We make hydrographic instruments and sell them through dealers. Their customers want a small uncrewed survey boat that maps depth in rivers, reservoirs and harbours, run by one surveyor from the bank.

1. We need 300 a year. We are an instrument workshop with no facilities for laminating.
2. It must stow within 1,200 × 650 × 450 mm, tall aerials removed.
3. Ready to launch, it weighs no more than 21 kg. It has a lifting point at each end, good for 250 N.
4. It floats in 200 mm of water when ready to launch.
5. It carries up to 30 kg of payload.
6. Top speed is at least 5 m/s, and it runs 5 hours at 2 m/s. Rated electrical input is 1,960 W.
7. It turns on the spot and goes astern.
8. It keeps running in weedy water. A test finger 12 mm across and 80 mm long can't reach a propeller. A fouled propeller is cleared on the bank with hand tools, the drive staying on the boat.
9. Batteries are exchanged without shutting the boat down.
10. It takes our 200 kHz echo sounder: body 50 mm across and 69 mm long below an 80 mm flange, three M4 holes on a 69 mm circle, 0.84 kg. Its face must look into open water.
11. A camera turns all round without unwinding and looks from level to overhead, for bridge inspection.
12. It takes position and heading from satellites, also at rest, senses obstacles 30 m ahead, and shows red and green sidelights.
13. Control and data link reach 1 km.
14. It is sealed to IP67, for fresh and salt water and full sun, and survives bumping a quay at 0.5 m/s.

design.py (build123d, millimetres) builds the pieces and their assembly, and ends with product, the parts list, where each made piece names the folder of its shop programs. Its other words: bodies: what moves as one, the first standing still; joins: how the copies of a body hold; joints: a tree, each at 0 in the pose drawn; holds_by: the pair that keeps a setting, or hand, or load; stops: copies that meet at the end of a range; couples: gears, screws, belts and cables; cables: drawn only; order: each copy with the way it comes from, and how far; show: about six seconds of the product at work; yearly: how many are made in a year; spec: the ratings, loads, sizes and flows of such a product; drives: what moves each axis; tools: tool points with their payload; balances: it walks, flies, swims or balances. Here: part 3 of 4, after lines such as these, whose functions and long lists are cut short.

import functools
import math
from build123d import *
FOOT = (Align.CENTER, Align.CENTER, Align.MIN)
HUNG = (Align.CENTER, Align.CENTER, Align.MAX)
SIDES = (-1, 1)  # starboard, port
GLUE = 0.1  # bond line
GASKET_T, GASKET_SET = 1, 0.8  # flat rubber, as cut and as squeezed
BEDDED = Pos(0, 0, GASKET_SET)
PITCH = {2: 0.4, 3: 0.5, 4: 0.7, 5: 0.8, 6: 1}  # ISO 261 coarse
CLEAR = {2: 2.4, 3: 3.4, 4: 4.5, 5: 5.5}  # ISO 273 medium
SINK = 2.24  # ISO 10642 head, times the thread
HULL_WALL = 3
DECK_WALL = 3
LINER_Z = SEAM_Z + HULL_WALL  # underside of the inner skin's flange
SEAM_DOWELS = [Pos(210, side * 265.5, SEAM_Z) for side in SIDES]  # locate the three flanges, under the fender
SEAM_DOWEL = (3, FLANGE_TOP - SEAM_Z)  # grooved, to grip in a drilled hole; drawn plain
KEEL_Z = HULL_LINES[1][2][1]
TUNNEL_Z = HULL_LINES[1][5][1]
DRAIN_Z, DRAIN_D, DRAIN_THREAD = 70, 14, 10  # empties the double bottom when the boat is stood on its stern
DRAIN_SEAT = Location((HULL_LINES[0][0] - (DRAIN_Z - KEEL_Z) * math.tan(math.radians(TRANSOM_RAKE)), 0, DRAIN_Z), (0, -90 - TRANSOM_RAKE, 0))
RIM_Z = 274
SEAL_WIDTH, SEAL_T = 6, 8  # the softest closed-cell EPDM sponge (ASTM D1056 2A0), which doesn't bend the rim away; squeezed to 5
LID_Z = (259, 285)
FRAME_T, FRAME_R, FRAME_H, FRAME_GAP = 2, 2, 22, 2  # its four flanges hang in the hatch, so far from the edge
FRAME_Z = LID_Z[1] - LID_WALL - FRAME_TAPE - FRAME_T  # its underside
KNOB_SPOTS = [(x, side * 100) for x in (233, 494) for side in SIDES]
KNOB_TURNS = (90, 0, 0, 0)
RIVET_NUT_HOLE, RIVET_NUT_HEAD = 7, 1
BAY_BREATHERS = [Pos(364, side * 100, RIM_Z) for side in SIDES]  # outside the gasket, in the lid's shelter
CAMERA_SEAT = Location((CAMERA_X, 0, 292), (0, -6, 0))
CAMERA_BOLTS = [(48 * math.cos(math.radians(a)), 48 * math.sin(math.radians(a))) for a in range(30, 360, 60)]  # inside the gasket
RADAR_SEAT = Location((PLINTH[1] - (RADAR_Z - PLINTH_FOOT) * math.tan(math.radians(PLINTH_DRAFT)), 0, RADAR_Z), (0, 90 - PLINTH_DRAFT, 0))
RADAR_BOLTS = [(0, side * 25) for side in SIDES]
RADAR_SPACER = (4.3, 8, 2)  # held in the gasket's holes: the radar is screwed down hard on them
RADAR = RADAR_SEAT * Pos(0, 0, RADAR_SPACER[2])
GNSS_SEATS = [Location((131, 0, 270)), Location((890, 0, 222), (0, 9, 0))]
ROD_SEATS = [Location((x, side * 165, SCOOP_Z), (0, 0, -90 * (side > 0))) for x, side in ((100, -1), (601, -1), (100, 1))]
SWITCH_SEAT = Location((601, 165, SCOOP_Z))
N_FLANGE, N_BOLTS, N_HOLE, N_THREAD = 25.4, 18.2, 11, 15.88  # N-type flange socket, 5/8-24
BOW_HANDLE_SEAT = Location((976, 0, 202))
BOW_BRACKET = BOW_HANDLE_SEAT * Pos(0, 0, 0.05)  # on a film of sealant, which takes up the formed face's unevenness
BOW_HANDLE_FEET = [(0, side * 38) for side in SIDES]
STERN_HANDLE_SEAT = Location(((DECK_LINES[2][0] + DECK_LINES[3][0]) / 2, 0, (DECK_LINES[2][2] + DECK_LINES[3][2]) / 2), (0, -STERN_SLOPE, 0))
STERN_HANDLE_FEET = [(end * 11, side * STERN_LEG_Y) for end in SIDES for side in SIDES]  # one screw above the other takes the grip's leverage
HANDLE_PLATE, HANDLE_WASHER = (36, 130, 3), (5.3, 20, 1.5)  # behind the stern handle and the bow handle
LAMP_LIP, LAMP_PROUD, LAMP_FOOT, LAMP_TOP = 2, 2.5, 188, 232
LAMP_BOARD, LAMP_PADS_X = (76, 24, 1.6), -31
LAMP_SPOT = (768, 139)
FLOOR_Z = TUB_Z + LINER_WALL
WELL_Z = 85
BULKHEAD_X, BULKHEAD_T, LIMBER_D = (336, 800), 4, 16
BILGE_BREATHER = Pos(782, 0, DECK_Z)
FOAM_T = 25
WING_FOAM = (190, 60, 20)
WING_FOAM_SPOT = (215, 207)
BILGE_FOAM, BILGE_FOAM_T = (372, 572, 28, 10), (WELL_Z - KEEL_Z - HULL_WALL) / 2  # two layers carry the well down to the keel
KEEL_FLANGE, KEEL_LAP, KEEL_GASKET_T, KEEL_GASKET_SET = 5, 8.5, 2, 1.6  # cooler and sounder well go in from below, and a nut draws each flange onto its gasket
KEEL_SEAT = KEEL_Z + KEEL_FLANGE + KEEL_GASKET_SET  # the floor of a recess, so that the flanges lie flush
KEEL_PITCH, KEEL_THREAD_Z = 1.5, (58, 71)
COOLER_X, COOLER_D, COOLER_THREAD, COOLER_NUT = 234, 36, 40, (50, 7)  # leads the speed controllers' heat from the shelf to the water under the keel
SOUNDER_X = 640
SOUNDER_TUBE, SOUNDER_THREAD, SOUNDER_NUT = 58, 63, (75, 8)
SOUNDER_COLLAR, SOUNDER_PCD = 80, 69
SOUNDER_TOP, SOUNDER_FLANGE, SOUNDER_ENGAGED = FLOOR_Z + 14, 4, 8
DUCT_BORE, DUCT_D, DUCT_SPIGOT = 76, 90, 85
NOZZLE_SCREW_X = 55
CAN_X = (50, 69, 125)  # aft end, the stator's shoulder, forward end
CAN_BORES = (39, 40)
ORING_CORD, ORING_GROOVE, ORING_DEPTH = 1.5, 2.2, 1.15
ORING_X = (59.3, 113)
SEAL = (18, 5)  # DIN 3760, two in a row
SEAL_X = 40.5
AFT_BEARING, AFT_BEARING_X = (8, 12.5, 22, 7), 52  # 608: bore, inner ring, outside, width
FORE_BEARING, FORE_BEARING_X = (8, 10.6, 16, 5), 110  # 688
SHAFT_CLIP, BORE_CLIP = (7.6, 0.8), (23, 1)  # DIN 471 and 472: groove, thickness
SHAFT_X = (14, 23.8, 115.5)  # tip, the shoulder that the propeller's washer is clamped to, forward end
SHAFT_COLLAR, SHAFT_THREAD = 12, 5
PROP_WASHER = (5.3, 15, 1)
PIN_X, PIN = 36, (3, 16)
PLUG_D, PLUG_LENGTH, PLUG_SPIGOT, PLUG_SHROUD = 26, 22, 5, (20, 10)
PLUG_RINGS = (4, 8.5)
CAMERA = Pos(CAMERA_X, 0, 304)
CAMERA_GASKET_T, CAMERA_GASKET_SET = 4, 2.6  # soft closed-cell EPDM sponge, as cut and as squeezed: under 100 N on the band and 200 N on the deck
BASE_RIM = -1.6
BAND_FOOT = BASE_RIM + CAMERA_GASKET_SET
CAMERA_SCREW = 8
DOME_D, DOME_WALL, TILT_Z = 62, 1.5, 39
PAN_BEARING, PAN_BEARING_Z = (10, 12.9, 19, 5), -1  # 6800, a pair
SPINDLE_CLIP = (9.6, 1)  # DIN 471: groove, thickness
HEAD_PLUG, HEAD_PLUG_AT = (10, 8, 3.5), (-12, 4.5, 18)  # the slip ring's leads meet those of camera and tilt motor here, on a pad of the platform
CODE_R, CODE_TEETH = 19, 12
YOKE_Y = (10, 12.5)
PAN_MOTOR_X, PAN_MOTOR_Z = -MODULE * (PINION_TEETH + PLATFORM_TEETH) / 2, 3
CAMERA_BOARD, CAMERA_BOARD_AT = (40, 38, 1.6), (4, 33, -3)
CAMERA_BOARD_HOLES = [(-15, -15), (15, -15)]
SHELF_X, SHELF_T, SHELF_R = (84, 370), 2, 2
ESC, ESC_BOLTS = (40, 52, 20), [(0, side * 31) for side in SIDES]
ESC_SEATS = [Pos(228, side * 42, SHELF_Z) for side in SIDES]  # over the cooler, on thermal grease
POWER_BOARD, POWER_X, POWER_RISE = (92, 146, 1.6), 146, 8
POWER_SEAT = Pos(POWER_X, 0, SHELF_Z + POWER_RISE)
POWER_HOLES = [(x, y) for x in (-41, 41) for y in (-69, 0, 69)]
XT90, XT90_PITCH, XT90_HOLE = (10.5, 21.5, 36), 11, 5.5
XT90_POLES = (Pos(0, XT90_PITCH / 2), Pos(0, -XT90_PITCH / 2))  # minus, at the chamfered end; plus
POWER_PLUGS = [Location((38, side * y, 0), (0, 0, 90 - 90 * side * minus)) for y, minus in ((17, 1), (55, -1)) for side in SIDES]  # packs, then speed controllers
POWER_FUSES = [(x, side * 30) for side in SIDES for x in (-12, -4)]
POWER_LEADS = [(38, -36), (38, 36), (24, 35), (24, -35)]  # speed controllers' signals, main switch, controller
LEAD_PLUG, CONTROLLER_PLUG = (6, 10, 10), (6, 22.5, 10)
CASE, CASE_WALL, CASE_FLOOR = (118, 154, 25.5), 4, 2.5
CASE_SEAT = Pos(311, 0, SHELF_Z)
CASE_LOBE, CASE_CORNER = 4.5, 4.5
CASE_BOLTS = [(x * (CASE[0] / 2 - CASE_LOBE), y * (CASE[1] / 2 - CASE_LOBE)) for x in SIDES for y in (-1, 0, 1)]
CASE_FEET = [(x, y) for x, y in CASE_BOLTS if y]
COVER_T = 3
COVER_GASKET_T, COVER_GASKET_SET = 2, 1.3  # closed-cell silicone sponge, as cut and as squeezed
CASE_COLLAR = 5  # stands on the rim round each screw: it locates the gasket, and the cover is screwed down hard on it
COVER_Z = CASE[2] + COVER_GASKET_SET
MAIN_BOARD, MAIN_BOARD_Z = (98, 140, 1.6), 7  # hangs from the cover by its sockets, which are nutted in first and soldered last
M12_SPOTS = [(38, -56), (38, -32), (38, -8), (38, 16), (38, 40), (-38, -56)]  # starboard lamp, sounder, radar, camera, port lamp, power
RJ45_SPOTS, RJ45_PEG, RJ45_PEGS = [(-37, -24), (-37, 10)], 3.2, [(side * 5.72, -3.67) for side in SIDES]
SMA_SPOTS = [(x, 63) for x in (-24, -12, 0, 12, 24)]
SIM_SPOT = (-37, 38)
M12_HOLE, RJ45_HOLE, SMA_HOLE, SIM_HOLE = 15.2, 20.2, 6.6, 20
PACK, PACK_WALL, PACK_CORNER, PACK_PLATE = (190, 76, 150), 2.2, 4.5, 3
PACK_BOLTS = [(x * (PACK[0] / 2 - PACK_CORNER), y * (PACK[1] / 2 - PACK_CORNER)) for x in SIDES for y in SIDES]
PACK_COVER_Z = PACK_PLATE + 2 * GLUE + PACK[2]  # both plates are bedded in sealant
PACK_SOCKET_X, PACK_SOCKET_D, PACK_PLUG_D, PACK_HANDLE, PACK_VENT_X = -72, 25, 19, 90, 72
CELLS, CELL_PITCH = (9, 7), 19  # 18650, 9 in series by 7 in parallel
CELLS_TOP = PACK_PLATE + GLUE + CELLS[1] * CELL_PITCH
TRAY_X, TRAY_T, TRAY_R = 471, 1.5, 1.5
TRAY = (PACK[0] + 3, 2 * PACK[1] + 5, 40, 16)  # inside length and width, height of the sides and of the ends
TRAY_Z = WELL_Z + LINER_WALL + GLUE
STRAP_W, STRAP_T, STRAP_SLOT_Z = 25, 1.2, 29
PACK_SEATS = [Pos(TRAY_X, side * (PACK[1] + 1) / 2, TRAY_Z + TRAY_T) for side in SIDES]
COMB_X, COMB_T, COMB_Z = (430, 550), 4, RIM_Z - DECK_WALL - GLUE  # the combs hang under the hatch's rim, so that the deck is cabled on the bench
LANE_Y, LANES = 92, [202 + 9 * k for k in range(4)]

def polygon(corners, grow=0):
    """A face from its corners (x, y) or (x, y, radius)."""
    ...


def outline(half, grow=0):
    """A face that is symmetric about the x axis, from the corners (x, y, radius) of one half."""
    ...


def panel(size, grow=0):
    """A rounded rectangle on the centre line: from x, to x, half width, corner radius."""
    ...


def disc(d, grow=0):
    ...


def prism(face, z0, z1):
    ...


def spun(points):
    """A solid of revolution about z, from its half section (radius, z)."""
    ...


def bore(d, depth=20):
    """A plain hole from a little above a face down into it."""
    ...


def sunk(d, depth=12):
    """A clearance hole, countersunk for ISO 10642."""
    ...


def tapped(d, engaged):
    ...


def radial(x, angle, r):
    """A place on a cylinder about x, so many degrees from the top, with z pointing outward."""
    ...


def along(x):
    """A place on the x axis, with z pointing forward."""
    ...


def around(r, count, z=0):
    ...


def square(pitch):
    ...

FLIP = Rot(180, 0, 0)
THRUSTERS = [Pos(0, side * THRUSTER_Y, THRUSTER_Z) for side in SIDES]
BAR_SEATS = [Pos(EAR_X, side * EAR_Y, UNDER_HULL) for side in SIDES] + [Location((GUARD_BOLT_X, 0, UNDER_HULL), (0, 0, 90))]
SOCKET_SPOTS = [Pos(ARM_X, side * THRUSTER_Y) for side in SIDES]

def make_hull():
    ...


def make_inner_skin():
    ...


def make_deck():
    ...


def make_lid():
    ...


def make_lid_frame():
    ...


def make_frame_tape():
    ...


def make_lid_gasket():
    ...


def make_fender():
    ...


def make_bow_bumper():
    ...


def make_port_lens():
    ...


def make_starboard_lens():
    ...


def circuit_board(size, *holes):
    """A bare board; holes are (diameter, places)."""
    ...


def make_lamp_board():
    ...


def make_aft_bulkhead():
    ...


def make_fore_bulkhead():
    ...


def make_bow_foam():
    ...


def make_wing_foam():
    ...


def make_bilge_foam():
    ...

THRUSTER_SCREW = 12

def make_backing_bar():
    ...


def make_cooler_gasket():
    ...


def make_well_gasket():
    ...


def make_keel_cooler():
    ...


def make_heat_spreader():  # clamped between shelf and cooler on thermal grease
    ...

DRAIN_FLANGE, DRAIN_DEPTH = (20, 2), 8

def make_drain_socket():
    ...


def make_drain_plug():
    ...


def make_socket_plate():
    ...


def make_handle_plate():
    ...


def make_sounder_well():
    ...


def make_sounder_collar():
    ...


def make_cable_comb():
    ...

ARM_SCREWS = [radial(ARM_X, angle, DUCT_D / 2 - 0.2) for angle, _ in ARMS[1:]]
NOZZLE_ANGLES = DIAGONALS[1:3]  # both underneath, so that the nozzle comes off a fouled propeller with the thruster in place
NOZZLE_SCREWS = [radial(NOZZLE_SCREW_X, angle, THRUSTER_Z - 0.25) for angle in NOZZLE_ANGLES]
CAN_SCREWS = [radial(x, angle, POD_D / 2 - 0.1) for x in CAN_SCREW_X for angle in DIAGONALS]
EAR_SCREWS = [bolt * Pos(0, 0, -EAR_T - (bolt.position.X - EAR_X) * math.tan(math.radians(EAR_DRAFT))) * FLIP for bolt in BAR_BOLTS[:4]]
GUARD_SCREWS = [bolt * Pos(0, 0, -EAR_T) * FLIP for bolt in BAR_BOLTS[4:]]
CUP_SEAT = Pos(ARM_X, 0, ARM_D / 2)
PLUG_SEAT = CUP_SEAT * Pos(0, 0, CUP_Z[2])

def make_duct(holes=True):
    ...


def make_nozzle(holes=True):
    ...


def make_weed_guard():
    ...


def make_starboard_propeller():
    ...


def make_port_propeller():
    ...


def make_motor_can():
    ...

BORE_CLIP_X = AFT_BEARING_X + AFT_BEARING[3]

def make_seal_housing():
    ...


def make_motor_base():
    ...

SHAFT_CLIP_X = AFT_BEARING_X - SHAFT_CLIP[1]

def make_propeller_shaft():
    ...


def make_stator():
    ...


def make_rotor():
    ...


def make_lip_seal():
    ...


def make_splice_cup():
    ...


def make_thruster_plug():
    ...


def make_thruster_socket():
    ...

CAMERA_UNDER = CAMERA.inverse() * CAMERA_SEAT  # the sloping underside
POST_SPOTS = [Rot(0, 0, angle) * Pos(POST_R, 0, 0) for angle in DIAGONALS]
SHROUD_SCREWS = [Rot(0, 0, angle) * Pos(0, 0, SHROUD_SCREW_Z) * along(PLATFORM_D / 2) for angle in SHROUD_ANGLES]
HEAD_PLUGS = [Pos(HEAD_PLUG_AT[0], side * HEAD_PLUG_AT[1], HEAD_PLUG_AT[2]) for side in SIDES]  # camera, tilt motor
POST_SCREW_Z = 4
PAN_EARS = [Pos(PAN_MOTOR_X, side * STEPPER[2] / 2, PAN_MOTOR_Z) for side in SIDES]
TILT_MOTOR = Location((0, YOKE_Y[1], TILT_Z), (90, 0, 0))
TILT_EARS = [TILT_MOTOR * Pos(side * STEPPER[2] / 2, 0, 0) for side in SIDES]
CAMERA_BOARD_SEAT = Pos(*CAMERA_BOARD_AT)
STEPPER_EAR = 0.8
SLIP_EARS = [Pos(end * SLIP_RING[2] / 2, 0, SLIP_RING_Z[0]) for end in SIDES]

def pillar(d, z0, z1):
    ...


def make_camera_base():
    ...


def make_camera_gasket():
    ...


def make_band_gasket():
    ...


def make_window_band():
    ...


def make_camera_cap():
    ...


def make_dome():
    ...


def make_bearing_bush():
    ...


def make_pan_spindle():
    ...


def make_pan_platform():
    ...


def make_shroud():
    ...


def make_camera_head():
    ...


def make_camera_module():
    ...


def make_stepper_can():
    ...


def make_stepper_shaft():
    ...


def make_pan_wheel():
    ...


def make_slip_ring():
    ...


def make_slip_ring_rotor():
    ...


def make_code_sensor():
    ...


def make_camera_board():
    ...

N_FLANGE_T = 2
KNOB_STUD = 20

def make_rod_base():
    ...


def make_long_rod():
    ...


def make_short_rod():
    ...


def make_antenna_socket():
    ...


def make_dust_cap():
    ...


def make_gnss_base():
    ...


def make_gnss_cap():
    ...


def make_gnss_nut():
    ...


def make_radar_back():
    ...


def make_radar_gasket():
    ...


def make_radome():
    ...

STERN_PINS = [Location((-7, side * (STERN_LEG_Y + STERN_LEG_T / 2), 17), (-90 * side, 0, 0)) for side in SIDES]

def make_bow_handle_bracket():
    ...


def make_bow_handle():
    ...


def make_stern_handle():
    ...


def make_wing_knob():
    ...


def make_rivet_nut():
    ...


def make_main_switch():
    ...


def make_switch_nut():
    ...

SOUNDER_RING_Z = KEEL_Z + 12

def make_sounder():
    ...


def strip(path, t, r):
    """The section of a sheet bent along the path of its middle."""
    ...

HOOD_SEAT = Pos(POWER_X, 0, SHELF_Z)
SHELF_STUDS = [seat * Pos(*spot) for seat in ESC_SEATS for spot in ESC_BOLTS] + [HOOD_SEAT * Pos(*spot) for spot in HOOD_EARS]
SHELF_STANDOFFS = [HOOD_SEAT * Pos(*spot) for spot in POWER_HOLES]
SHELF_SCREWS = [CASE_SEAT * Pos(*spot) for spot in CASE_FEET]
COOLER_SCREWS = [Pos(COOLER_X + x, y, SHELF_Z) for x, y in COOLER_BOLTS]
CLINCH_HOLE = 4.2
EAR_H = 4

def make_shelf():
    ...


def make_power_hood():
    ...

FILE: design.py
TRAY_SIDE, TRAY_END = TRAY[0] - 24, TRAY[1] - 24  # lengths of the turned-up edges
TRAY_WINDOW = (150, 50)


def make_battery_tray():
    length, width, side_h, end_h = TRAY
    channel = lambda inside, h: strip([(-(inside + TRAY_T) / 2, h), (-(inside + TRAY_T) / 2, TRAY_T / 2), ((inside + TRAY_T) / 2, TRAY_T / 2), ((inside + TRAY_T) / 2, h)], TRAY_T, TRAY_R)
    across, lengthwise = channel(width, side_h), channel(length, end_h)
    with BuildPart() as tray:
        extrude(Plane.YZ.offset(-TRAY_SIDE / 2) * across, TRAY_SIDE, dir=(1, 0, 0))
        extrude(Plane.XZ.offset(TRAY_END / 2) * lengthwise, TRAY_END, dir=(0, 1, 0))
        with BuildSketch(Plane.XZ):  # slots for the strap
            with Locations((0, STRAP_SLOT_Z)):
                SlotOverall(STRAP_W + 5, 4)
        extrude(amount=width, both=True, mode=Mode.SUBTRACT)
        with BuildSketch():
            with GridLocations(0, PACK[1], 1, 2):
                RectangleRounded(*TRAY_WINDOW, 8)
        extrude(amount=TRAY_T, mode=Mode.SUBTRACT)
    return tray.part


def make_strap():
    y, low = TRAY[1] / 2 + TRAY_T + STRAP_T / 2, STRAP_SLOT_Z + 2 - STRAP_T / 2 - 0.5
    top = TRAY_T + PACK_COVER_Z + PACK_PLATE + STRAP_T / 2
    hook = y - TRAY_T - STRAP_T
    section = strip([(-hook, low + 8), (-hook, low), (-y, low), (-y, top), (y, top), (y, low), (hook, low), (hook, low + 8)], STRAP_T, 0.1)
    with BuildPart() as strap:
        extrude(Plane.YZ.offset(-STRAP_W / 2) * section, STRAP_W, dir=(1, 0, 0))
        with Locations((0, 0, top)):  # cam buckle
            Box(STRAP_W + 7, 34, 9, align=FOOT)
    return strap.part


def pack_plan():
    return panel((-PACK[0] / 2, PACK[0] / 2, PACK[1] / 2, PACK_CORNER))


def pack_room():
    """Inside the sleeve, clear of the four screw lobes."""
    x, y, lobe = PACK[0] / 2 - PACK_WALL, PACK[1] / 2 - PACK_WALL, 6.2
    return outline([(-x, y - lobe, 1), (lobe - x, y - lobe, 3), (lobe - x, y, 1), (x - lobe, y, 1), (x - lobe, y - lobe, 3), (x, y - lobe, 1)])


PACK_ENGAGED = 7


def make_pack_sleeve():
    with BuildPart() as shell:
        extrude(pack_plan() - pack_room(), PACK[2], dir=(0, 0, 1))
        add([Pos(*spot, z) * turn * tapped(3, PACK_ENGAGED) for spot in PACK_BOLTS for z, turn in ((0, FLIP), (PACK[2], Rot()))], mode=Mode.SUBTRACT)
    return shell.part


def make_pack_base():
    with BuildPart() as plate:
        extrude(pack_plan(), PACK_PLATE)
        add([Pos(*spot, PACK_PLATE) * sunk(3) for spot in PACK_BOLTS], mode=Mode.SUBTRACT)
    return plate.part


PACK_COVER_HOLES = [((PACK_SOCKET_X, 0), PACK_SOCKET_D + 0.2), ((PACK_VENT_X, 0), 4)] + [((end * PACK_HANDLE / 2, 0), CLEAR[4]) for end in SIDES]


def make_pack_cover():
    with BuildPart() as plate:
        add(make_pack_base())
        add([Pos(*spot, PACK_PLATE) * bore(d) for spot, d in PACK_COVER_HOLES], mode=Mode.SUBTRACT)
    return plate.part


def make_cell_block():
    length, height = CELLS[0] * CELL_PITCH, CELLS[1] * CELL_PITCH
    with BuildPart() as block:
        with Locations(Plane.XZ), Locations((0, height / 2)), GridLocations(CELL_PITCH, CELL_PITCH, *CELLS):
            Cylinder(9, 65)
        with Locations(*[(0, side * 31, 0) for side in SIDES]):  # holders, over the nickel strips
            Box(length, 6, height, align=FOOT)
    return block.part


def make_pack_board():
    with BuildPart() as board:
        Box(110, 64, 1.6, align=FOOT)
        Box(70, 44, 7, align=FOOT)
    return board.part


def make_pack_handle():
    section = strip([(-PACK_HANDLE / 2, 0), (-PACK_HANDLE / 2, 19), (PACK_HANDLE / 2, 19), (PACK_HANDLE / 2, 0)], 8, 4)
    with BuildPart() as bow:
        extrude(Plane.XZ.offset(6) * section, 12, dir=(0, 1, 0))
        add([Pos(end * PACK_HANDLE / 2, 0, 0) * pillar(4, 0, 9) for end in SIDES], mode=Mode.SUBTRACT)
    return bow.part


def make_pack_socket():
    r, room = PACK_SOCKET_D / 2, PACK_PLUG_D / 2 + 0.05
    with BuildPart() as socket:
        add(spun([(0, -9), (r, -9), (r, 0), (r + 3, 0), (r + 3, 3), (room, 3), (room, -6), (0, -6)]))
    return socket.part


def make_vent_patch():
    with BuildPart() as patch:
        Cylinder(6, 0.3, align=FOOT)
    return patch.part


def make_pack_socket_nut():
    return panel_nut(PACK_SOCKET_D, 29, 3)


def make_pack_plug():
    r = PACK_PLUG_D / 2
    with BuildPart() as plug:
        add(spun([(0, -6), (r, -6), (r, 3), (r + 4, 3), (r + 4, 20, 3), (0, 20)]))
        with Locations((-10, 0, 12)):  # the two leads leave aft
            Box(20, 20, 10)
    return plug.part


def case_room():
    """The pocket, clear of the six screw lobes."""
    with BuildSketch(mode=Mode.PRIVATE) as room:
        Rectangle(CASE[0] - 2 * CASE_WALL, CASE[1] - 2 * CASE_WALL)
        with Locations(*CASE_BOLTS):
            Circle(CASE_LOBE, mode=Mode.SUBTRACT)
        fillet(room.vertices(), CASE_CORNER)
    return room.face()


def case_plan():
    return panel((-CASE[0] / 2, CASE[0] / 2, CASE[1] / 2, CASE_LOBE))


CASE_ENGAGED = 7


def make_controller_case():
    with BuildPart() as case:
        extrude(case_plan(), CASE[2])
        add(prism(case_room(), CASE_FLOOR, CASE[2]), mode=Mode.SUBTRACT)
        add([Pos(*spot) * pillar(CASE_COLLAR, CASE[2], COVER_Z) for spot in CASE_BOLTS])
        add([place * tapped(3, CASE_ENGAGED) for place in [Pos(*spot, COVER_Z) for spot in CASE_BOLTS] + [Pos(*spot) * FLIP for spot in CASE_FEET]], mode=Mode.SUBTRACT)
    return case.part


def make_controller_gasket():
    with BuildPart() as gasket:
        extrude(case_plan() - case_room(), COVER_GASKET_T, dir=(0, 0, 1))
        add([Pos(*spot, COVER_GASKET_T) * bore(CASE_COLLAR) for spot in CASE_BOLTS], mode=Mode.SUBTRACT)
    return gasket.part


COVER_HOLES = [(spot, d) for spots, d in ((CASE_BOLTS, CLEAR[3]), (M12_SPOTS, M12_HOLE), (RJ45_SPOTS, RJ45_HOLE), (SMA_SPOTS, SMA_HOLE), ([SIM_SPOT], SIM_HOLE)) for spot in spots]

def make_controller_cover():
    with BuildPart() as cover:
        extrude(case_plan(), COVER_T)
        add([Pos(*spot, COVER_T) * bore(d) for spot, d in COVER_HOLES], mode=Mode.SUBTRACT)
    return cover.part


def make_controller_board():
    pegs = [(x + u, y + v) for x, y in RJ45_SPOTS for u, v in RJ45_PEGS]
    return circuit_board(MAIN_BOARD, (RJ45_PEG, pegs), (1.5, SMA_SPOTS), (1.7, [(x + u, y + v) for x, y in SMA_SPOTS for u, v in square(5.08)]))


def make_power_board():
    return circuit_board(POWER_BOARD, (3.2, POWER_HOLES), (2.4, POWER_FUSES), (XT90_HOLE, [(plug * pole).position for plug in POWER_PLUGS for pole in XT90_POLES]))


SOCKET_RISE = COVER_Z - MAIN_BOARD_Z - MAIN_BOARD[2]  # from the board to the cover
NECK = SOCKET_RISE + COVER_T + 7


def board_socket(hole, foot, thread=0):
    """A sealed socket that stands on the board; its nut draws the seal on its shoulder against the cover."""
    r = hole / 2 - 0.1
    mouth = [(thread / 2, NECK), (thread / 2, NECK - 8), (0, NECK - 8)] if thread else [(0, NECK)]
    with BuildPart(mode=Mode.PRIVATE) as socket:
        add(spun([(0, 0), (foot / 2, 0), (foot / 2, SOCKET_RISE - 3), (r + 1.5, SOCKET_RISE - 3), (r + 1.5, SOCKET_RISE), (r, SOCKET_RISE), (r, NECK - 0.5), (r - 0.5, NECK), *mouth]))
    return socket.part


def make_m12_socket():
    return board_socket(M12_HOLE, 13, 12)


def make_rj45_socket():
    with BuildPart() as socket:
        add(board_socket(RJ45_HOLE, 19))
        with Locations((0, 0, NECK)):  # IEC 60603-7 opening
            Box(11.9, 8.3, 14, align=HUNG, mode=Mode.SUBTRACT)
    return socket.part


def make_sma_socket():
    return board_socket(SMA_HOLE, 7)


def make_sim_plug():
    r = SIM_HOLE / 2
    with BuildPart() as plug:
        add(spun([(0, -COVER_T - 1.5), (r, -COVER_T - 1.5), (r + 0.6, -COVER_T - 0.4), (r, -COVER_T), (r, 0), (r + 2, 0), (r + 2, 2, 1), (0, 2)]))
    return plug.part


M12_PLUG_H, SMA_PLUG_H, PHASE_PLUG = 28, 12, (8, 22, 20)


def make_m12_plug():
    with BuildPart() as plug:
        add(spun([(0, -7.5), (6, -7.5), (6, 0), (7.3, 0), (7.3, 9), (6, 9), (6, 20), (4, M12_PLUG_H), (0, M12_PLUG_H)]))
    return plug.part


def make_sma_plug():
    with BuildPart() as plug:
        with BuildSketch(Plane.XY.offset(-4)):
            RegularPolygon(4, 6, major_radius=False)
        extrude(amount=8)
        add(pillar(5, 4, SMA_PLUG_H))
        add(pillar(SMA_HOLE - 0.2, -4, 0), mode=Mode.SUBTRACT)
    return plug.part


def make_xt90():
    x, y = XT90[0] / 2, XT90[1] / 2
    with BuildPart() as pair:
        extrude(polygon([(-x, -y), (x, -y), (x, y - 3), (x - 3, y), (3 - x, y), (-x, y - 3)]), XT90[2])
    return pair.part


def make_lead_plug(size):
    with BuildPart() as pair:
        Box(*size, align=FOOT)
    return pair.part


def make_speed_controller():
    with BuildPart() as unit:
        Box(*ESC, align=FOOT)
        fillet(unit.edges().filter_by(Axis.Z), 4)
        with BuildSketch():
            RectangleRounded(16, ESC[1] + 20, 5)
            with Locations(*ESC_BOLTS):
                Circle(CLEAR[3] / 2, mode=Mode.SUBTRACT)
        extrude(amount=EAR_H)
    return unit.part


# ---------------------------------------------------------------- standard parts
def screw(d, length, head, key, top):
    """A socket screw from its head's half section."""
    tip = 0.6 * PITCH.get(d, 1)
    with BuildPart(mode=Mode.PRIVATE) as made:
        add(spun([(0, -length), (d / 2 - tip, -length), (d / 2, tip - length), *head, (0, top)]))
        with BuildSketch(Plane.XY.offset(top)):
            RegularPolygon(key / 2, 6, major_radius=False)
        extrude(amount=-0.4 * d, mode=Mode.SUBTRACT)
    return made.part


def make_button_screw(d, length):  # ISO 7380
    r, top = 0.95 * d, 0.55 * d
    return screw(d, length, [(d / 2, 0), (r, 0), (r, 0.15 * top), (0.9 * r, 0.4 * top), (0.41 * r, top)], {3: 2, 4: 2.5, 5: 3}[d], top)


def make_flanged_screw(d, length):  # ISO 7380-2
    r, top = 1.18 * d, 0.55 * d
    return screw(d, length, [(d / 2, 0), (r, 0), (r, 0.2 * d), (0.85 * d, 0.2 * d), (0.4 * d, top)], {4: 2.5, 5: 3}[d], top)


def make_cap_screw(d, length):  # ISO 4762
    return screw(d, length, [(d / 2, 0), (0.95 * d, 0), (0.95 * d, 0.9 * d), (0.87 * d, d)], 0.75 * d, d)


def make_sunk_screw(d, length):  # ISO 10642
    return screw(d, length, [(d / 2, (1 - SINK) * d / 2), (SINK * d / 2, 0)], 2, 0)


def make_tapping_screw(d, length):  # ISO 7049
    r, top = 0.95 * d, 0.83 * d
    return screw(d, length, [(d / 2, 0), (r, 0), (r, 0.55 * top), (0.65 * r, top)], 0.6 * d, top)


def panel_nut(d, across, height):
    with BuildPart(mode=Mode.PRIVATE) as nut:
        with BuildSketch():
            RegularPolygon(across / 2, 6, major_radius=False)
            Circle(d / 2, mode=Mode.SUBTRACT)
        extrude(amount=height)
    return nut.part


def make_lock_nut(d):  # ISO 7040
    across, height, top = {3: (5.5, 2.4, 4), 5: (8, 4.7, 6.2)}[d]
    with BuildPart() as nut:
        add([panel_nut(d, across, height), spun([(d / 2, height), (0.47 * across, height), (0.4 * across, top), (d / 2, top)])])
    return nut.part


def make_ring(inside, outside, z0, z1):
    with BuildPart() as ring:
        add(spun([(inside / 2, z0), (outside / 2, z0), (outside / 2, z1), (inside / 2, z1)]))
    return ring.part


def make_inner_ring(size):
    return make_ring(size[0], size[1], 0, size[3])


def make_outer_ring(size):
    return make_ring(size[1] + 0.1, size[2], 0, size[3])


def make_oring(inside, cord):
    with BuildPart() as ring:
        Torus((inside + cord) / 2, cord / 2)
    return ring.part


def make_dowel(d, length):  # ISO 2338
    with BuildPart() as pin:
        Cylinder(d / 2, length, align=FOOT)
        chamfer(pin.edges().filter_by(GeomType.CIRCLE), 0.3)
    return pin.part


def make_clinch_stud(d, length):
    with BuildPart() as stud:
        Cylinder(d / 2, length, align=FOOT)
        chamfer(stud.faces().sort_by(Axis.Z)[-1].edges(), 0.35)
    return stud.part


def circlip(groove, t, width, lug):
    """An open ring with two plier lugs; width and lug run outward from the groove's floor, or inward if negative."""
    r = groove / 2
    with BuildPart(mode=Mode.PRIVATE) as clip:
        with BuildSketch():
            with Locations(*[Rot(0, 0, side * 24) * Pos(0, -r - lug / 2) for side in SIDES]):
                Circle(abs(lug) / 2 - 0.1)
                Circle(abs(lug) / 5, mode=Mode.SUBTRACT)
            add(disc(2 * max(r, r + width)) - disc(2 * min(r, r + width)))
            Rectangle(0.3 * r, 2 * groove, align=(Align.CENTER, Align.MAX), mode=Mode.SUBTRACT)
        extrude(amount=t)
    return clip.part


def make_shaft_circlip():
    return circlip(*SHAFT_CLIP, 1.3, 3.2)


def make_spindle_circlip():
    return circlip(*SPINDLE_CLIP, 1.6, 3.3)


def make_bore_circlip():
    return circlip(*BORE_CLIP, -2.2, -4.2)


# ---------------------------------------------------------------- places
def in_thrusters(*places):
    return [thruster * place for thruster in THRUSTERS for place in places]


def in_packs(*places):
    return [seat * place for seat in PACK_SEATS for place in places]


def under_deck(seat, spots, down=0):
    return [seat * Pos(*spot, -DECK_WALL - down) * FLIP for spot in spots]


HERE = Pos()
ON_MAIN_BOARD = CASE_SEAT * Pos(0, 0, MAIN_BOARD_Z + MAIN_BOARD[2])
ON_COVER = CASE_SEAT * Pos(0, 0, COVER_Z + COVER_T)
ON_POWER_BOARD = POWER_SEAT * Pos(0, 0, POWER_BOARD[2])
ON_CAMERA_BOARD = CAMERA * CAMERA_BOARD_SEAT * Pos(0, 0, CAMERA_BOARD[2])
PACK_TOP = Pos(0, 0, PACK_COVER_Z + PACK_PLATE)
PAN_MOTOR = CAMERA * Location((PAN_MOTOR_X, 0, PAN_MOTOR_Z), (0, 0, 90))
HEAD = CAMERA * Pos(0, 0, TILT_Z)
LAMP_BOARDS = [Pos(LAMP_SPOT[0], side * LAMP_SPOT[1], LAMP_FOOT - LAMP_BOARD[2]) for side in SIDES]
ACROSS = Plane.YZ.location
POWER_SPOTS = [ON_POWER_BOARD * Pos(*spot) for spot in POWER_LEADS]
PHASE_SPOTS = [seat * Pos(10, side * 10, ESC[2]) for seat, side in zip(ESC_SEATS, SIDES)]

if __name__ == "__main__":
    m3x6, m3x8, m3x10 = (make_button_screw(3, length) for length in (6, 8, 10))
    m4x10, m4x12, m5x12 = make_button_screw(4, 10), make_button_screw(4, 12), make_button_screw(5, 12)
    sunk3x8, sunk3x10, vent_patch = make_sunk_screw(3, 8), make_sunk_screw(3, 10), make_vent_patch()
    small_tapper, tapper = make_tapping_screw(2.2, 6.5), make_tapping_screw(2.9, 9.5)
    stepper_can, stepper_shaft, rod_base, long_rod = make_stepper_can(), make_stepper_shaft(), make_rod_base(), make_long_rod()
    copies = lambda piece, places: [place * piece for place in places]
    assembly = Compound(children=[
        HERE * make_hull(),  # Hull-1
        HERE * make_inner_skin(),  # Inner skin-1
        HERE * make_deck(),  # Deck-1
        *copies(make_dowel(*SEAM_DOWEL), SEAM_DOWELS),  # Seam dowel
        *copies(vent_patch, BAY_BREATHERS + [BILGE_BREATHER]),  # Breather
        DRAIN_SEAT * make_drain_socket(),  # Drain socket-1
        DRAIN_SEAT * Pos(0, 0, DRAIN_FLANGE[1]) * make_drain_plug(),  # Drain plug-1
        HERE * make_fender(),  # Fender-1
        HERE * make_bow_bumper(),  # Bow bumper-1
        HERE * make_lid(),  # Lid-1
        Pos(0, 0, FRAME_Z + FRAME_T) * make_frame_tape(),  # Frame tape-1
        Pos(0, 0, FRAME_Z) * make_lid_frame(),  # Lid frame-1
        Pos(0, 0, (RIM_Z + FRAME_Z - SEAL_T) / 2) * make_lid_gasket(),  # Lid gasket-1
        *copies(make_rivet_nut(), [Pos(*spot, RIM_Z) for spot in KNOB_SPOTS]),  # Rivet nut
        *copies(make_ring(5.3, 12, RIM_Z + RIVET_NUT_HEAD, FRAME_Z), [Pos(*spot) for spot in KNOB_SPOTS]),  # Lid spacer
        *copies(make_wing_knob(), [Location((*spot, LID_Z[1]), (0, 0, turn)) for spot, turn in zip(KNOB_SPOTS, KNOB_TURNS)]),  # Wing knob
        Pos(BULKHEAD_X[0], 0, 0) * ACROSS * make_aft_bulkhead(),  # Aft bulkhead-1
        Pos(BULKHEAD_X[1], 0, 0) * ACROSS * make_fore_bulkhead(),  # Fore bulkhead-1
        *copies(make_bow_foam(), [Pos(0, 0, LINER_Z - GLUE - layer * FOAM_T) for layer in (1, 2)]),  # Bow foam
        *copies(make_wing_foam(), [Pos(WING_FOAM_SPOT[0], side * WING_FOAM_SPOT[1], LINER_Z - GLUE - WING_FOAM[2]) for side in SIDES]),  # Wing foam
        *copies(make_bilge_foam(), [Pos(0, 0, WELL_Z - layer * BILGE_FOAM_T) for layer in (1, 2)]),  # Bilge foam
        *copies(make_backing_bar(), in_thrusters(*[seat * Pos(0, 0, HULL_WALL + GLUE) for seat in BAR_SEATS])),  # Backing bar
        *copies(make_thruster_socket(), [place * Pos(0, 0, TUNNEL_Z) for place in SOCKET_SPOTS]),  # Thruster socket
        Pos(COOLER_X, 0, 0) * make_keel_cooler(),  # Keel cooler-1
        Pos(COOLER_X, 0, KEEL_Z + KEEL_FLANGE) * make_cooler_gasket(),  # Cooler gasket-1
        Pos(COOLER_X, 0, KEEL_SEAT + HULL_WALL) * panel_nut(COOLER_THREAD, *COOLER_NUT),  # Cooler nut-1
        Pos(COOLER_X, 0, FLOOR_Z) * make_heat_spreader(),  # Heat spreader-1
        Pos(SOUNDER_X, 0, 0) * make_sounder_well(),  # Sounder well-1
        Pos(SOUNDER_X, 0, KEEL_Z + KEEL_FLANGE) * make_well_gasket(),  # Well gasket-1
        Pos(SOUNDER_X, 0, KEEL_SEAT + HULL_WALL) * panel_nut(SOUNDER_THREAD, *SOUNDER_NUT),  # Well nut-1
        Pos(SOUNDER_X, 0, 0) * make_sounder_collar(),  # Sounder collar-1
        Pos(SOUNDER_X, 0, 0) * make_sounder(),  # Echo sounder-1
        Pos(SOUNDER_X, 0, SOUNDER_RING_Z) * make_oring(47, 2),  # Sounder O-ring-1
        *copies(m4x12, [Pos(SOUNDER_X, 0, 0) * place for place in around(SOUNDER_PCD / 2, 3, SOUNDER_TOP + SOUNDER_FLANGE)]),  # Sounder screw
        *copies(make_cable_comb(), [Location((x, side * LANE_Y, COMB_Z), (0, 0, 90 - 90 * side)) * ACROSS for x in COMB_X for side in SIDES]),  # Cable comb

        *copies(make_duct(), THRUSTERS),  # Duct
        *copies(make_nozzle(), THRUSTERS),  # Nozzle
        *copies(make_weed_guard(), THRUSTERS),  # Weed guard
        *copies(make_motor_base(), THRUSTERS),  # Motor base
        *copies(make_motor_can(), THRUSTERS),  # Motor can
        *copies(make_seal_housing(), THRUSTERS),  # Seal housing
        *copies(make_propeller_shaft(), THRUSTERS),  # Propeller shaft
        THRUSTERS[0] * make_starboard_propeller(),  # Starboard propeller-1
        THRUSTERS[1] * make_port_propeller(),  # Port propeller-1
        *copies(make_stator(), in_thrusters(along(CAN_X[1]))),  # Stator
        *copies(make_rotor(), in_thrusters(along(CAN_X[1]))),  # Rotor
        *copies(make_inner_ring(AFT_BEARING), in_thrusters(along(AFT_BEARING_X))),  # Aft bearing inner
        *copies(make_outer_ring(AFT_BEARING), in_thrusters(along(AFT_BEARING_X))),  # Aft bearing outer
        *copies(make_inner_ring(FORE_BEARING), in_thrusters(along(FORE_BEARING_X))),  # Fore bearing inner
        *copies(make_outer_ring(FORE_BEARING), in_thrusters(along(FORE_BEARING_X))),  # Fore bearing outer
        *copies(make_lip_seal(), in_thrusters(*[along(SEAL_X + k * SEAL[1]) * FLIP for k in (1, 2)])),  # Lip seal
        *copies(make_shaft_circlip(), in_thrusters(along(SHAFT_CLIP_X))),  # Shaft circlip
        *copies(make_bore_circlip(), in_thrusters(along(BORE_CLIP_X))),  # Bore circlip
        *copies(make_oring(CAN_BORES[0] - 2.5, ORING_CORD), in_thrusters(along(ORING_X[0]))),  # Aft O-ring
        *copies(make_oring(CAN_BORES[1] - 2.5, ORING_CORD), in_thrusters(along(ORING_X[1]))),  # Fore O-ring
        *copies(make_dowel(*PIN), in_thrusters(Pos(PIN_X, 0, -PIN[1] / 2))),  # Drive pin
        *copies(make_ring(*PROP_WASHER[:2], 0, PROP_WASHER[2]), in_thrusters(along(SHAFT_X[1]) * FLIP)),  # Propeller washer
        *copies(make_lock_nut(SHAFT_THREAD), in_thrusters(along(SHAFT_X[1] - PROP_WASHER[2]) * FLIP)),  # Propeller nut
        *copies(make_splice_cup(), in_thrusters(CUP_SEAT)),  # Splice cup
        *copies(make_thruster_plug(), in_thrusters(PLUG_SEAT)),  # Thruster plug
        *copies(make_oring(PLUG_D - 2.5, ORING_CORD), in_thrusters(*[PLUG_SEAT * Pos(0, 0, z) for z in PLUG_RINGS])),  # Plug O-ring
        *copies(sunk3x8, in_thrusters(*CAN_SCREWS)),  # Can screw
        *copies(sunk3x10, in_thrusters(*ARM_SCREWS)),  # Arm screw
        *copies(make_ring(3, 4, -4, 0), in_thrusters(*[radial(NOZZLE_SCREW_X, angle, DUCT_SPIGOT / 2 - 0.2) for angle in NOZZLE_ANGLES])),  # Duct insert
        *copies(sunk3x8, in_thrusters(*NOZZLE_SCREWS)),  # Nozzle screw
        *copies(make_flanged_screw(5, THRUSTER_SCREW), in_thrusters(*EAR_SCREWS, *GUARD_SCREWS)),  # Thruster screw

        CAMERA_SEAT * Pos(0, 0, (CAMERA_GASKET_SET - CAMERA_GASKET_T) / 2) * make_camera_gasket(),  # Camera gasket-1
        CAMERA * make_camera_base(),  # Camera base-1
        CAMERA * Pos(0, 0, (BASE_RIM + BAND_FOOT - CAMERA_GASKET_T) / 2) * make_band_gasket(),  # Band gasket-1
        CAMERA * make_window_band(),  # Window band-1
        CAMERA * make_camera_cap(),  # Camera cap-1
        CAMERA * make_dome(),  # Dome-1
        CAMERA * make_bearing_bush(),  # Bearing bush-1
        CAMERA * make_pan_spindle(),  # Pan spindle-1
        CAMERA * Pos(0, 0, PAN_BEARING_Z - SPINDLE_CLIP[1]) * make_spindle_circlip(),  # Spindle circlip-1
        CAMERA * make_pan_platform(),  # Pan platform-1
        CAMERA * make_shroud(),  # Shroud-1
        *copies(small_tapper, [CAMERA * place for place in SHROUD_SCREWS]),  # Shroud screw
        *copies(make_lead_plug(HEAD_PLUG), [CAMERA * place for place in HEAD_PLUGS]),  # Head plug
        HEAD * make_camera_head(),  # Camera head-1
        HEAD * along(3) * make_camera_module(),  # Camera module-1
        HEAD * Location((0, -YOKE_Y[1], 0), (-90, 0, 0)) * make_dowel(3, 8),  # Tilt pin-1
        *copies(stepper_can, [PAN_MOTOR, CAMERA * TILT_MOTOR]),  # Stepper can
        *copies(stepper_shaft, [PAN_MOTOR, CAMERA * TILT_MOTOR]),  # Stepper shaft
        PAN_MOTOR * make_pan_wheel(),  # Pan wheel-1
        CAMERA * make_slip_ring(),  # Slip ring-1
        CAMERA * make_slip_ring_rotor(),  # Slip ring rotor-1
        *copies(make_inner_ring(PAN_BEARING), [CAMERA * Pos(0, 0, PAN_BEARING_Z + k * PAN_BEARING[3]) for k in (0, 1)]),  # Pan bearing inner
        *copies(make_outer_ring(PAN_BEARING), [CAMERA * Pos(0, 0, PAN_BEARING_Z + k * PAN_BEARING[3]) for k in (0, 1)]),  # Pan bearing outer
        CAMERA * CAMERA_BOARD_SEAT * make_camera_board(),  # Camera board-1
        CAMERA * Pos(0, CODE_R, CAMERA_BOARD_AT[2] + CAMERA_BOARD[2]) * make_code_sensor(),  # Code sensor-1
        *copies(small_tapper, [CAMERA * ear for ear in PAN_EARS] + [ON_CAMERA_BOARD * Pos(*spot) for spot in CAMERA_BOARD_HOLES] + [CAMERA * ear * Pos(0, 0, -STEPPER_EAR) * FLIP for ear in SLIP_EARS]),  # Small screw
        *copies(make_ring(2, 3, -3, 0), [CAMERA * ear * FLIP for ear in TILT_EARS]),  # Tilt insert
        *copies(make_cap_screw(2, 4), [CAMERA * ear * Pos(0, 0, -STEPPER_EAR) * FLIP for ear in TILT_EARS]),  # Tilt screw
        *copies(tapper, [CAMERA * spot * Pos(0, 0, POST_SCREW_Z) * FLIP for spot in POST_SPOTS]),  # Cap screw
        *copies(make_ring(4, 5, -6, 0), [CAMERA * CAMERA_UNDER * Pos(*spot) * FLIP for spot in CAMERA_BOLTS]),  # Camera insert
        *copies(make_flanged_screw(4, CAMERA_SCREW), under_deck(CAMERA_SEAT, CAMERA_BOLTS)),  # Camera screw
        *copies(m4x12, under_deck(RADAR_SEAT, RADAR_BOLTS)),  # Sensor screw

        RADAR_SEAT * make_radar_gasket(),  # Radar gasket-1
        *copies(make_ring(*RADAR_SPACER[:2], 0, RADAR_SPACER[2]), [RADAR_SEAT * Pos(*spot) for spot in RADAR_BOLTS]),  # Radar spacer
        RADAR * make_radar_back(),  # Radar-1
        RADAR * make_radome(),  # Radome-1
        *copies(make_ring(13, 40, 0, GASKET_T), GNSS_SEATS),  # GNSS gasket
        *copies(make_gnss_base(), [seat * BEDDED for seat in GNSS_SEATS]),  # GNSS base
        *copies(make_gnss_cap(), [seat * BEDDED for seat in GNSS_SEATS]),  # GNSS cap
        *copies(make_gnss_nut(), [under_deck(seat, [(0, 0)])[0] for seat in GNSS_SEATS]),  # GNSS nut
        *copies(make_dust_cap(), ROD_SEATS),  # Dust cap
        *copies(make_antenna_socket(), ROD_SEATS),  # Antenna socket
        *copies(make_button_screw(3, 12), [seat * Pos(*spot, GASKET_SET + N_FLANGE_T) for seat in ROD_SEATS for spot in square(N_BOLTS)]),  # Socket screw
        *copies(make_socket_plate(), [Pos(seat.position) * Pos(0, 0, -DECK_WALL - GLUE) for seat in ROD_SEATS]),  # Socket plate
        *copies(rod_base, ROD_SEATS[:2]),  # Long antenna base
        *copies(long_rod, ROD_SEATS[:2]),  # Long antenna
        ROD_SEATS[2] * rod_base,  # Short antenna base-1
        ROD_SEATS[2] * make_short_rod(),  # Short antenna-1
        SWITCH_SEAT * make_ring(16, 19, 0, GASKET_T),  # Switch gasket-1
        SWITCH_SEAT * BEDDED * make_main_switch(),  # Main switch-1
        under_deck(SWITCH_SEAT, [(0, 0)])[0] * make_switch_nut(),  # Switch nut-1
        BOW_BRACKET * make_bow_handle_bracket(),  # Bow handle bracket-1
        BOW_BRACKET * make_bow_handle(),  # Bow handle-1
        STERN_HANDLE_SEAT * make_stern_handle(),  # Stern handle-1
        *copies(m3x6, [STERN_HANDLE_SEAT * place for place in STERN_PINS]),  # Grip screw
        *copies(make_ring(*HANDLE_WASHER[:2], 0, HANDLE_WASHER[2]), under_deck(BOW_HANDLE_SEAT, BOW_HANDLE_FEET)),  # Handle washer
        *copies(m5x12, under_deck(BOW_HANDLE_SEAT, BOW_HANDLE_FEET, HANDLE_WASHER[2])),  # Bow handle screw
        under_deck(STERN_HANDLE_SEAT, [(0, 0)], GLUE)[0] * make_handle_plate(),  # Handle plate-1
        *copies(make_button_screw(5, 16), under_deck(STERN_HANDLE_SEAT, STERN_HANDLE_FEET, GLUE + HANDLE_PLATE[2])),  # Stern handle screw
        HERE * make_starboard_lens(),  # Starboard lens-1
        HERE * make_port_lens(),  # Port lens-1
        *copies(make_lamp_board(), LAMP_BOARDS),  # Lamp board

        HERE * make_shelf(),  # Shelf-1
        *copies(make_clinch_stud(3, 12), [place * Pos(0, 0, -SHELF_T) for place in SHELF_STUDS]),  # Shelf stud
        *copies(make_ring(3, CLINCH_HOLE, 0, SHELF_T + POWER_RISE), [place * Pos(0, 0, -SHELF_T) for place in SHELF_STANDOFFS]),  # Standoff
        *copies(make_button_screw(5, 25), COOLER_SCREWS),  # Cooler screw
        *copies(make_speed_controller(), ESC_SEATS),  # Speed controller
        *copies(make_lead_plug(PHASE_PLUG), PHASE_SPOTS),  # Phase plug
        *copies(make_lock_nut(3), [place * Pos(0, 0, EAR_H) for place in SHELF_STUDS]),  # Shelf nut
        *copies(m3x8, [place * Pos(0, 0, -SHELF_T) * FLIP for place in SHELF_SCREWS]),  # Shelf screw
        POWER_SEAT * make_power_board(),  # Power board-1
        *copies(make_xt90(), [ON_POWER_BOARD * place for place in POWER_PLUGS]),  # Power plug
        *copies(make_lead_plug(LEAD_PLUG), POWER_SPOTS[:3]),  # Lead plug
        POWER_SPOTS[3] * make_lead_plug(CONTROLLER_PLUG),  # Controller plug-1
        *copies(m3x6, [ON_POWER_BOARD * Pos(*spot) for spot in POWER_HOLES]),  # Power board screw
        HOOD_SEAT * make_power_hood(),  # Power hood-1
        CASE_SEAT * make_controller_case(),  # Controller case-1
        CASE_SEAT * Pos(0, 0, MAIN_BOARD_Z) * make_controller_board(),  # Controller board-1
        *copies(make_m12_socket(), [ON_MAIN_BOARD * Pos(*spot) for spot in M12_SPOTS]),  # M12 socket
        *copies(make_rj45_socket(), [ON_MAIN_BOARD * Pos(*spot) for spot in RJ45_SPOTS]),  # RJ45 socket
        *copies(make_sma_socket(), [ON_MAIN_BOARD * Pos(*spot) for spot in SMA_SPOTS]),  # SMA socket
        CASE_SEAT * Pos(0, 0, CASE[2]) * make_controller_gasket(),  # Controller gasket-1
        CASE_SEAT * Pos(0, 0, COVER_Z) * make_controller_cover(),  # Controller cover-1
        *copies(m3x10, [ON_COVER * Pos(*spot) for spot in CASE_BOLTS]),  # Cover screw
        *copies(panel_nut(M12_HOLE - 0.2, 18, 3), [ON_COVER * Pos(*spot) for spot in M12_SPOTS]),  # M12 socket nut
        *copies(panel_nut(RJ45_HOLE - 0.2, 24, 3), [ON_COVER * Pos(*spot) for spot in RJ45_SPOTS]),  # RJ45 socket nut
        *copies(panel_nut(SMA_HOLE - 0.2, 8, 2), [ON_COVER * Pos(*spot) for spot in SMA_SPOTS]),  # SMA socket nut
        ON_COVER * Pos(*SIM_SPOT) * make_sim_plug(),  # SIM plug-1
        *copies(make_m12_plug(), [ON_MAIN_BOARD * Pos(*spot, NECK) for spot in M12_SPOTS]),  # M12 plug
        *copies(make_sma_plug(), [ON_MAIN_BOARD * Pos(*spot, NECK) for spot in SMA_SPOTS]),  # SMA plug

        Pos(TRAY_X, 0, TRAY_Z) * make_battery_tray(),  # Battery tray-1
        Pos(TRAY_X, 0, TRAY_Z) * make_strap(),  # Strap-1
        *copies(make_pack_base(), in_packs(Pos(0, 0, PACK_PLATE) * FLIP)),  # Pack base

        *copies(make_pack_sleeve(), in_packs(Pos(0, 0, PACK_PLATE + GLUE))),  # Pack sleeve
        *copies(make_cell_block(), in_packs(Pos(0, 0, PACK_PLATE + GLUE))),  # Cell block
        *copies(make_pack_board(), in_packs(Pos(10, 0, CELLS_TOP + GLUE))),  # Pack board
        *copies(make_pack_cover(), in_packs(Pos(0, 0, PACK_COVER_Z))),  # Pack cover
        *copies(sunk3x10, in_packs(*[end * Pos(*spot) for end in (FLIP, PACK_TOP) for spot in PACK_BOLTS])),  # Pack screw
        *copies(make_pack_handle(), in_packs(PACK_TOP)),  # Pack handle
        *copies(m4x10, in_packs(*[Pos(end * PACK_HANDLE / 2, 0, PACK_COVER_Z) * FLIP for end in SIDES])),  # Pack handle screw
        *copies(make_pack_socket(), in_packs(PACK_TOP * Pos(PACK_SOCKET_X, 0, 0))),  # Pack socket
        *copies(make_pack_socket_nut(), in_packs(Pos(PACK_SOCKET_X, 0, PACK_COVER_Z) * FLIP)),  # Pack socket nut
        *copies(vent_patch, in_packs(PACK_TOP * Pos(PACK_VENT_X, 0, 0))),  # Pack vent
        *copies(make_pack_plug(), in_packs(PACK_TOP * Pos(PACK_SOCKET_X, 0, 0))),  # Pack plug
    ])


# ---------------------------------------------------------------- product
def made(name, material, finish, **more):
    return {name: {"folder": name.lower().replace(" ", "_"), "material": material, "finish": finish, **more}}


def bought(name, what, finish=None, material=None, grams=None, **more):
    return {name: {key: value for key, value in dict(bought=what, finish=finish, material=material, grams=grams, **more).items() if value is not None}}


def thread(male, d, pitch, start, end):
    return {"male": male, "d": d, "pitch": pitch, "from": list(start), "to": list(end)}


def axial(male, d, pitch, z0, z1, spots=((0, 0),)):
    return [thread(male, d, pitch, (*spot, z0), (*spot, z1)) for spot in spots]


ORANGE, BLACK, WHITE, STEEL = "#f2440f plastic", "black plastic", "white plastic", "stainless steel"
MOTOR = "frameless brushless inner-rotor motor 40 x 33, 32 V, 800 W, 7200 rpm, 1.06 N m peak"
FORE_BEARING_NAME, PAN_BEARING_NAME = "ball bearing 688-2RS, 8 x 16 x 5", "ball bearing 6800-2RS, 10 x 19 x 5"
STEPPER_NAME = "geared can-stack stepper motor 20 mm, 5 V, 1:36, 0.02 N m"
RADAR_NAME = "millimetre-wave radar 12 V 2.5 W, 112 x 14 degrees, 40 m, IP67"
GNSS_NAME = "multi-band GNSS antenna 64 mm, M12 stud, IP67"
LONG_NAME, SHORT_NAME = "glass-fibre rod antenna 406 mm on a barrel-spring foot, N plug", "glass-fibre rod antenna 318 mm on a barrel-spring foot, N plug"
SWITCH_NAME = "latching push switch 16 mm, 48 V 3 A, IP67"
PACK_SOCKET_NAME = "keyed power socket 25 mm, 2 poles 80 A, IP67"
SLIP_RING_NAME = "capsule slip ring 6.5 mm, 12 ways 1 A, with a pair for USB 2"
BOW_HANDLE_NAME = "folding carrying handle on a bracket, M5 tapped 76 apart, 500 N"
VENT_NAME = "self-adhesive vent 12 mm, membrane on a polyester carrier, IP67"

pieces = {
    **made("Hull", "ASA", ORANGE), **made("Inner skin", "ABS", "dark grey plastic"), **made("Deck", "ASA", ORANGE), **made("Lid", "ASA", ORANGE),
    **made("Lid frame", "aluminium 5052-H32", "aluminium"), **made("Frame tape", "foam", "grey foam"), **made("Lid gasket", "foam", "black foam"), **made("Bow bumper", "rubber EPDM", "black rubber"),
    **made("Aft bulkhead", "ABS", "grey plastic"), **made("Fore bulkhead", "ABS", "grey plastic"),
    **made("Bow foam", "foam", "white foam"), **made("Wing foam", "foam", "white foam"), **made("Bilge foam", "foam", "white foam"),
    **made("Backing bar", "stainless steel 316", STEEL), **made("Socket plate", "aluminium 6061-T6", "aluminium"), **made("Handle plate", "aluminium 5052-H32", "aluminium"),
    **made("Sounder well", "ABS", "grey plastic"), **made("Sounder collar", "ABS", "grey plastic"), **made("Cable comb", "ABS", "grey plastic"),
    **made("Well gasket", "rubber EPDM", "black rubber"), **made("Cooler gasket", "rubber EPDM", "black rubber"),
    **made("Keel cooler", "aluminium 6061-T6", "black anodised aluminium"), **made("Heat spreader", "aluminium 6061-T6", "aluminium"), **made("Power hood", "PA12", BLACK),
    **made("Duct", "PBT-GF30", BLACK), **made("Splice cup", "PBT-GF30", BLACK), **made("Nozzle", "ASA", WHITE), **made("Weed guard", "PA6-GF30", BLACK),
    **made("Starboard propeller", "PA12", BLACK), **made("Port propeller", "PA12", BLACK),
    **made("Motor base", "aluminium 6061-T6", "black anodised aluminium"), **made("Motor can", "aluminium 6061-T6", "black anodised aluminium"),
    **made("Seal housing", "aluminium 6061-T6", "black anodised aluminium"), **made("Propeller shaft", "stainless steel 316", STEEL),
    **made("Camera gasket", "foam", "black foam"), **made("Camera base", "PA12", "white paint"), **made("Window band", "PA12", "black paint"), **made("Camera cap", "PA12", "white paint"),
    **made("Bearing bush", "aluminium 6061-T6", "aluminium"), **made("Pan spindle", "aluminium 6061-T6", "aluminium"),
    **made("Band gasket", "foam", "black foam"), **made("Radar gasket", "foam", "black foam"),
    **made("Dome", "PC", "clear"), **made("Pan platform", "PA12", BLACK), **made("Shroud", "PA12", BLACK), **made("Camera head", "PA12", BLACK), **made("Pan wheel", "PA12", WHITE),
    **made("Camera board", "FR4", "green"), **made("Lamp board", "FR4", "white"), **made("Power board", "FR4", "green"), **made("Controller board", "FR4", "green"),
    **made("Starboard lens", "PC", "#4f9a5c plastic"), **made("Port lens", "PC", "#c0281e plastic"),
    **made("Shelf", "aluminium 5052-H32", "aluminium"), **made("Battery tray", "aluminium 5052-H32", "aluminium"),
    **made("Controller case", "aluminium 6061-T6", "black anodised aluminium"), **made("Controller cover", "aluminium 5052-H32", "black anodised aluminium"),
    **made("Controller gasket", "foam", "black foam"),  # sponge, so that the cover stays flat between its screws
    **made("Pack sleeve", "aluminium 6063-T6", "black anodised aluminium"), **made("Pack base", "aluminium 5052-H32", "black anodised aluminium"),
    **made("Pack cover", "aluminium 5052-H32", "black anodised aluminium"),

    # Screws in metal go in with a removable thread-locker
    **bought("Fender", "EPDM edge-guard profile 14 x 13 for an 8 mm flange, 1.9 m", "black rubber", "rubber EPDM", 230),
    **bought("Seam dowel", "grooved pin ISO 8740 3 x 8", STEEL, "stainless steel 303", 0.4), **bought("Breather", VENT_NAME, WHITE, "polyester", 0.1),
    **bought("Drain socket", "transom drain socket for a 14 mm hole, M10 x 1", "nickel", "stainless steel 316", 7, threads=axial(False, DRAIN_THREAD, 1, DRAIN_FLANGE[1], DRAIN_FLANGE[1] - DRAIN_DEPTH)),
    **bought("Drain plug", "screw plug M10 x 1 with a captive NBR seal", STEEL, "stainless steel 316", 9, threads=axial(True, DRAIN_THREAD, 1, 0, -DRAIN_DEPTH)),
    **bought("Cooler nut", "polyamide lock nut M40 x 1.5, 50 across flats", BLACK, "PA6-GF30", 8, threads=axial(False, COOLER_THREAD, KEEL_PITCH, 0, COOLER_NUT[1])),
    **bought("Well nut", "polyamide lock nut M63 x 1.5, 75 across flats", BLACK, "PA6-GF30", 19, threads=axial(False, SOUNDER_THREAD, KEEL_PITCH, 0, SOUNDER_NUT[1])),
    **bought("Rivet nut", "closed-end rivet nut M5, flat head with seal", STEEL, "stainless steel 316", 3, threads=axial(False, 5, 0.8, RIVET_NUT_HEAD, -16)),
    **bought("Lid spacer", "nylon spacer 5.3 x 12 x 4", WHITE, "PA6", 0.4),
    **bought("Wing knob", "wing knob 32 mm with stainless stud M5 x 20", BLACK, "PA6", 8, threads=axial(True, 5, 0.8, 0, -KNOB_STUD)),
    **bought("Thruster socket", "keyed underwater bulkhead socket 34 mm, 3 poles 50 A, with a potted lead, IP68", BLACK, "PA6", 48),
    **bought("Thruster plug", "keyed underwater plug 26 mm, 3 poles 50 A, 4 mm pins with solder cups, IP68", BLACK, "PA6", 20), **bought("Plug O-ring", "ORING 23.5x1.5", "black rubber", "rubber NBR"),
    **bought("Echo sounder", "single-beam echo sounder 200 kHz, 6.5 degrees, 10-36 V 10 W", BLACK, "stainless steel 316", 840),
    **bought("Sounder O-ring", "ORING 47x2", "black rubber", "rubber NBR"), **bought("Sounder screw", "ISO7380 M4x12", STEEL),
    **bought("Stator", MOTOR, "copper", "electrical steel and copper", 235), **bought("Rotor", MOTOR, "nickel", "steel and magnets", 72),
    **bought("Aft bearing inner", "BEARING 608", STEEL), **bought("Aft bearing outer", "BEARING 608", STEEL),
    **bought("Fore bearing inner", FORE_BEARING_NAME, STEEL, "steel", 1.3), **bought("Fore bearing outer", FORE_BEARING_NAME, STEEL, "steel", 2.7),
    **bought("Lip seal", "rotary shaft seal 8 x 18 x 5, FKM, stainless spring, packed with waterproof grease", "black rubber", "rubber FKM", 2.5),
    **bought("Shaft circlip", "shaft circlip DIN 471 8 x 0.8", STEEL, "stainless spring steel 301", 0.2, flexible=True),
    **bought("Bore circlip", "bore circlip DIN 472 22 x 1", STEEL, "stainless spring steel 301", 1, flexible=True),
    **bought("Aft O-ring", "ORING 36.5x1.5", "black rubber", "rubber NBR"), **bought("Fore O-ring", "ORING 37.5x1.5", "black rubber", "rubber NBR"),
    **bought("Drive pin", "ISO2338 3x16", STEEL), **bought("Propeller washer", "large washer ISO 7093 5.3 x 15 x 1", STEEL, "stainless steel 316", 1.2), **bought("Propeller nut", "ISO7040 M5", STEEL),
    **bought("Can screw", "ISO10642 M3x8", STEEL), **bought("Arm screw", "ISO10642 M3x10", STEEL), **bought("Nozzle screw", "ISO10642 M3x8", STEEL),
    **bought("Duct insert", "INSERT M3x4"), **bought("Thruster screw", "flanged button screw ISO 7380-2 M5 x 12, A4, black", "blackened steel", "stainless steel 316", 3, threads=axial(True, 5, 0.8, 0, -THRUSTER_SCREW)),
    **bought("Camera module", "USB video camera module 14 x 14 with M12 lens, 5 V 1 W", BLACK, "ABS", 8), **bought("Tilt pin", "ISO2338 3x8", STEEL),
    **bought("Stepper can", STEPPER_NAME, "zinc steel", "steel", 16), **bought("Stepper shaft", STEPPER_NAME, STEEL, "steel"),
    **bought("Slip ring", SLIP_RING_NAME, BLACK, "PC", 2), **bought("Slip ring rotor", SLIP_RING_NAME, BLACK, "PC", 0.5),
    **bought("Pan bearing inner", PAN_BEARING_NAME, STEEL, "steel", 1.8), **bought("Pan bearing outer", PAN_BEARING_NAME, STEEL, "steel", 3.6),
    **bought("Code sensor", "slotted optical sensor, 3.4 mm gap", BLACK, "PC", 0.5),
    **bought("Spindle circlip", "shaft circlip DIN 471 10 x 1", STEEL, "stainless spring steel 301", 0.3, flexible=True),
    **bought("Small screw", "TAPPING 2.2x6.5", STEEL), **bought("Tilt insert", "INSERT M2x3"), **bought("Tilt screw", "ISO4762 M2x4", STEEL), **bought("Cap screw", "TAPPING 2.9x9.5", STEEL),
    **bought("Shroud screw", "TAPPING 2.2x6.5", STEEL), **bought("Camera insert", "INSERT M4x6"), **bought("Sensor screw", "ISO7380 M4x12", STEEL),
    **bought("Camera screw", "flanged button screw ISO 7380-2 M4 x 8, A4", STEEL, "stainless steel 316", 1.5, threads=axial(True, 4, 0.7, 0, -CAMERA_SCREW)),
    **bought("Radar", RADAR_NAME, WHITE, "aluminium", 70, threads=axial(False, 4, 0.7, 0, 8, RADAR_BOLTS)), **bought("Radome", RADAR_NAME, BLACK, "PBT-GF30", 25),
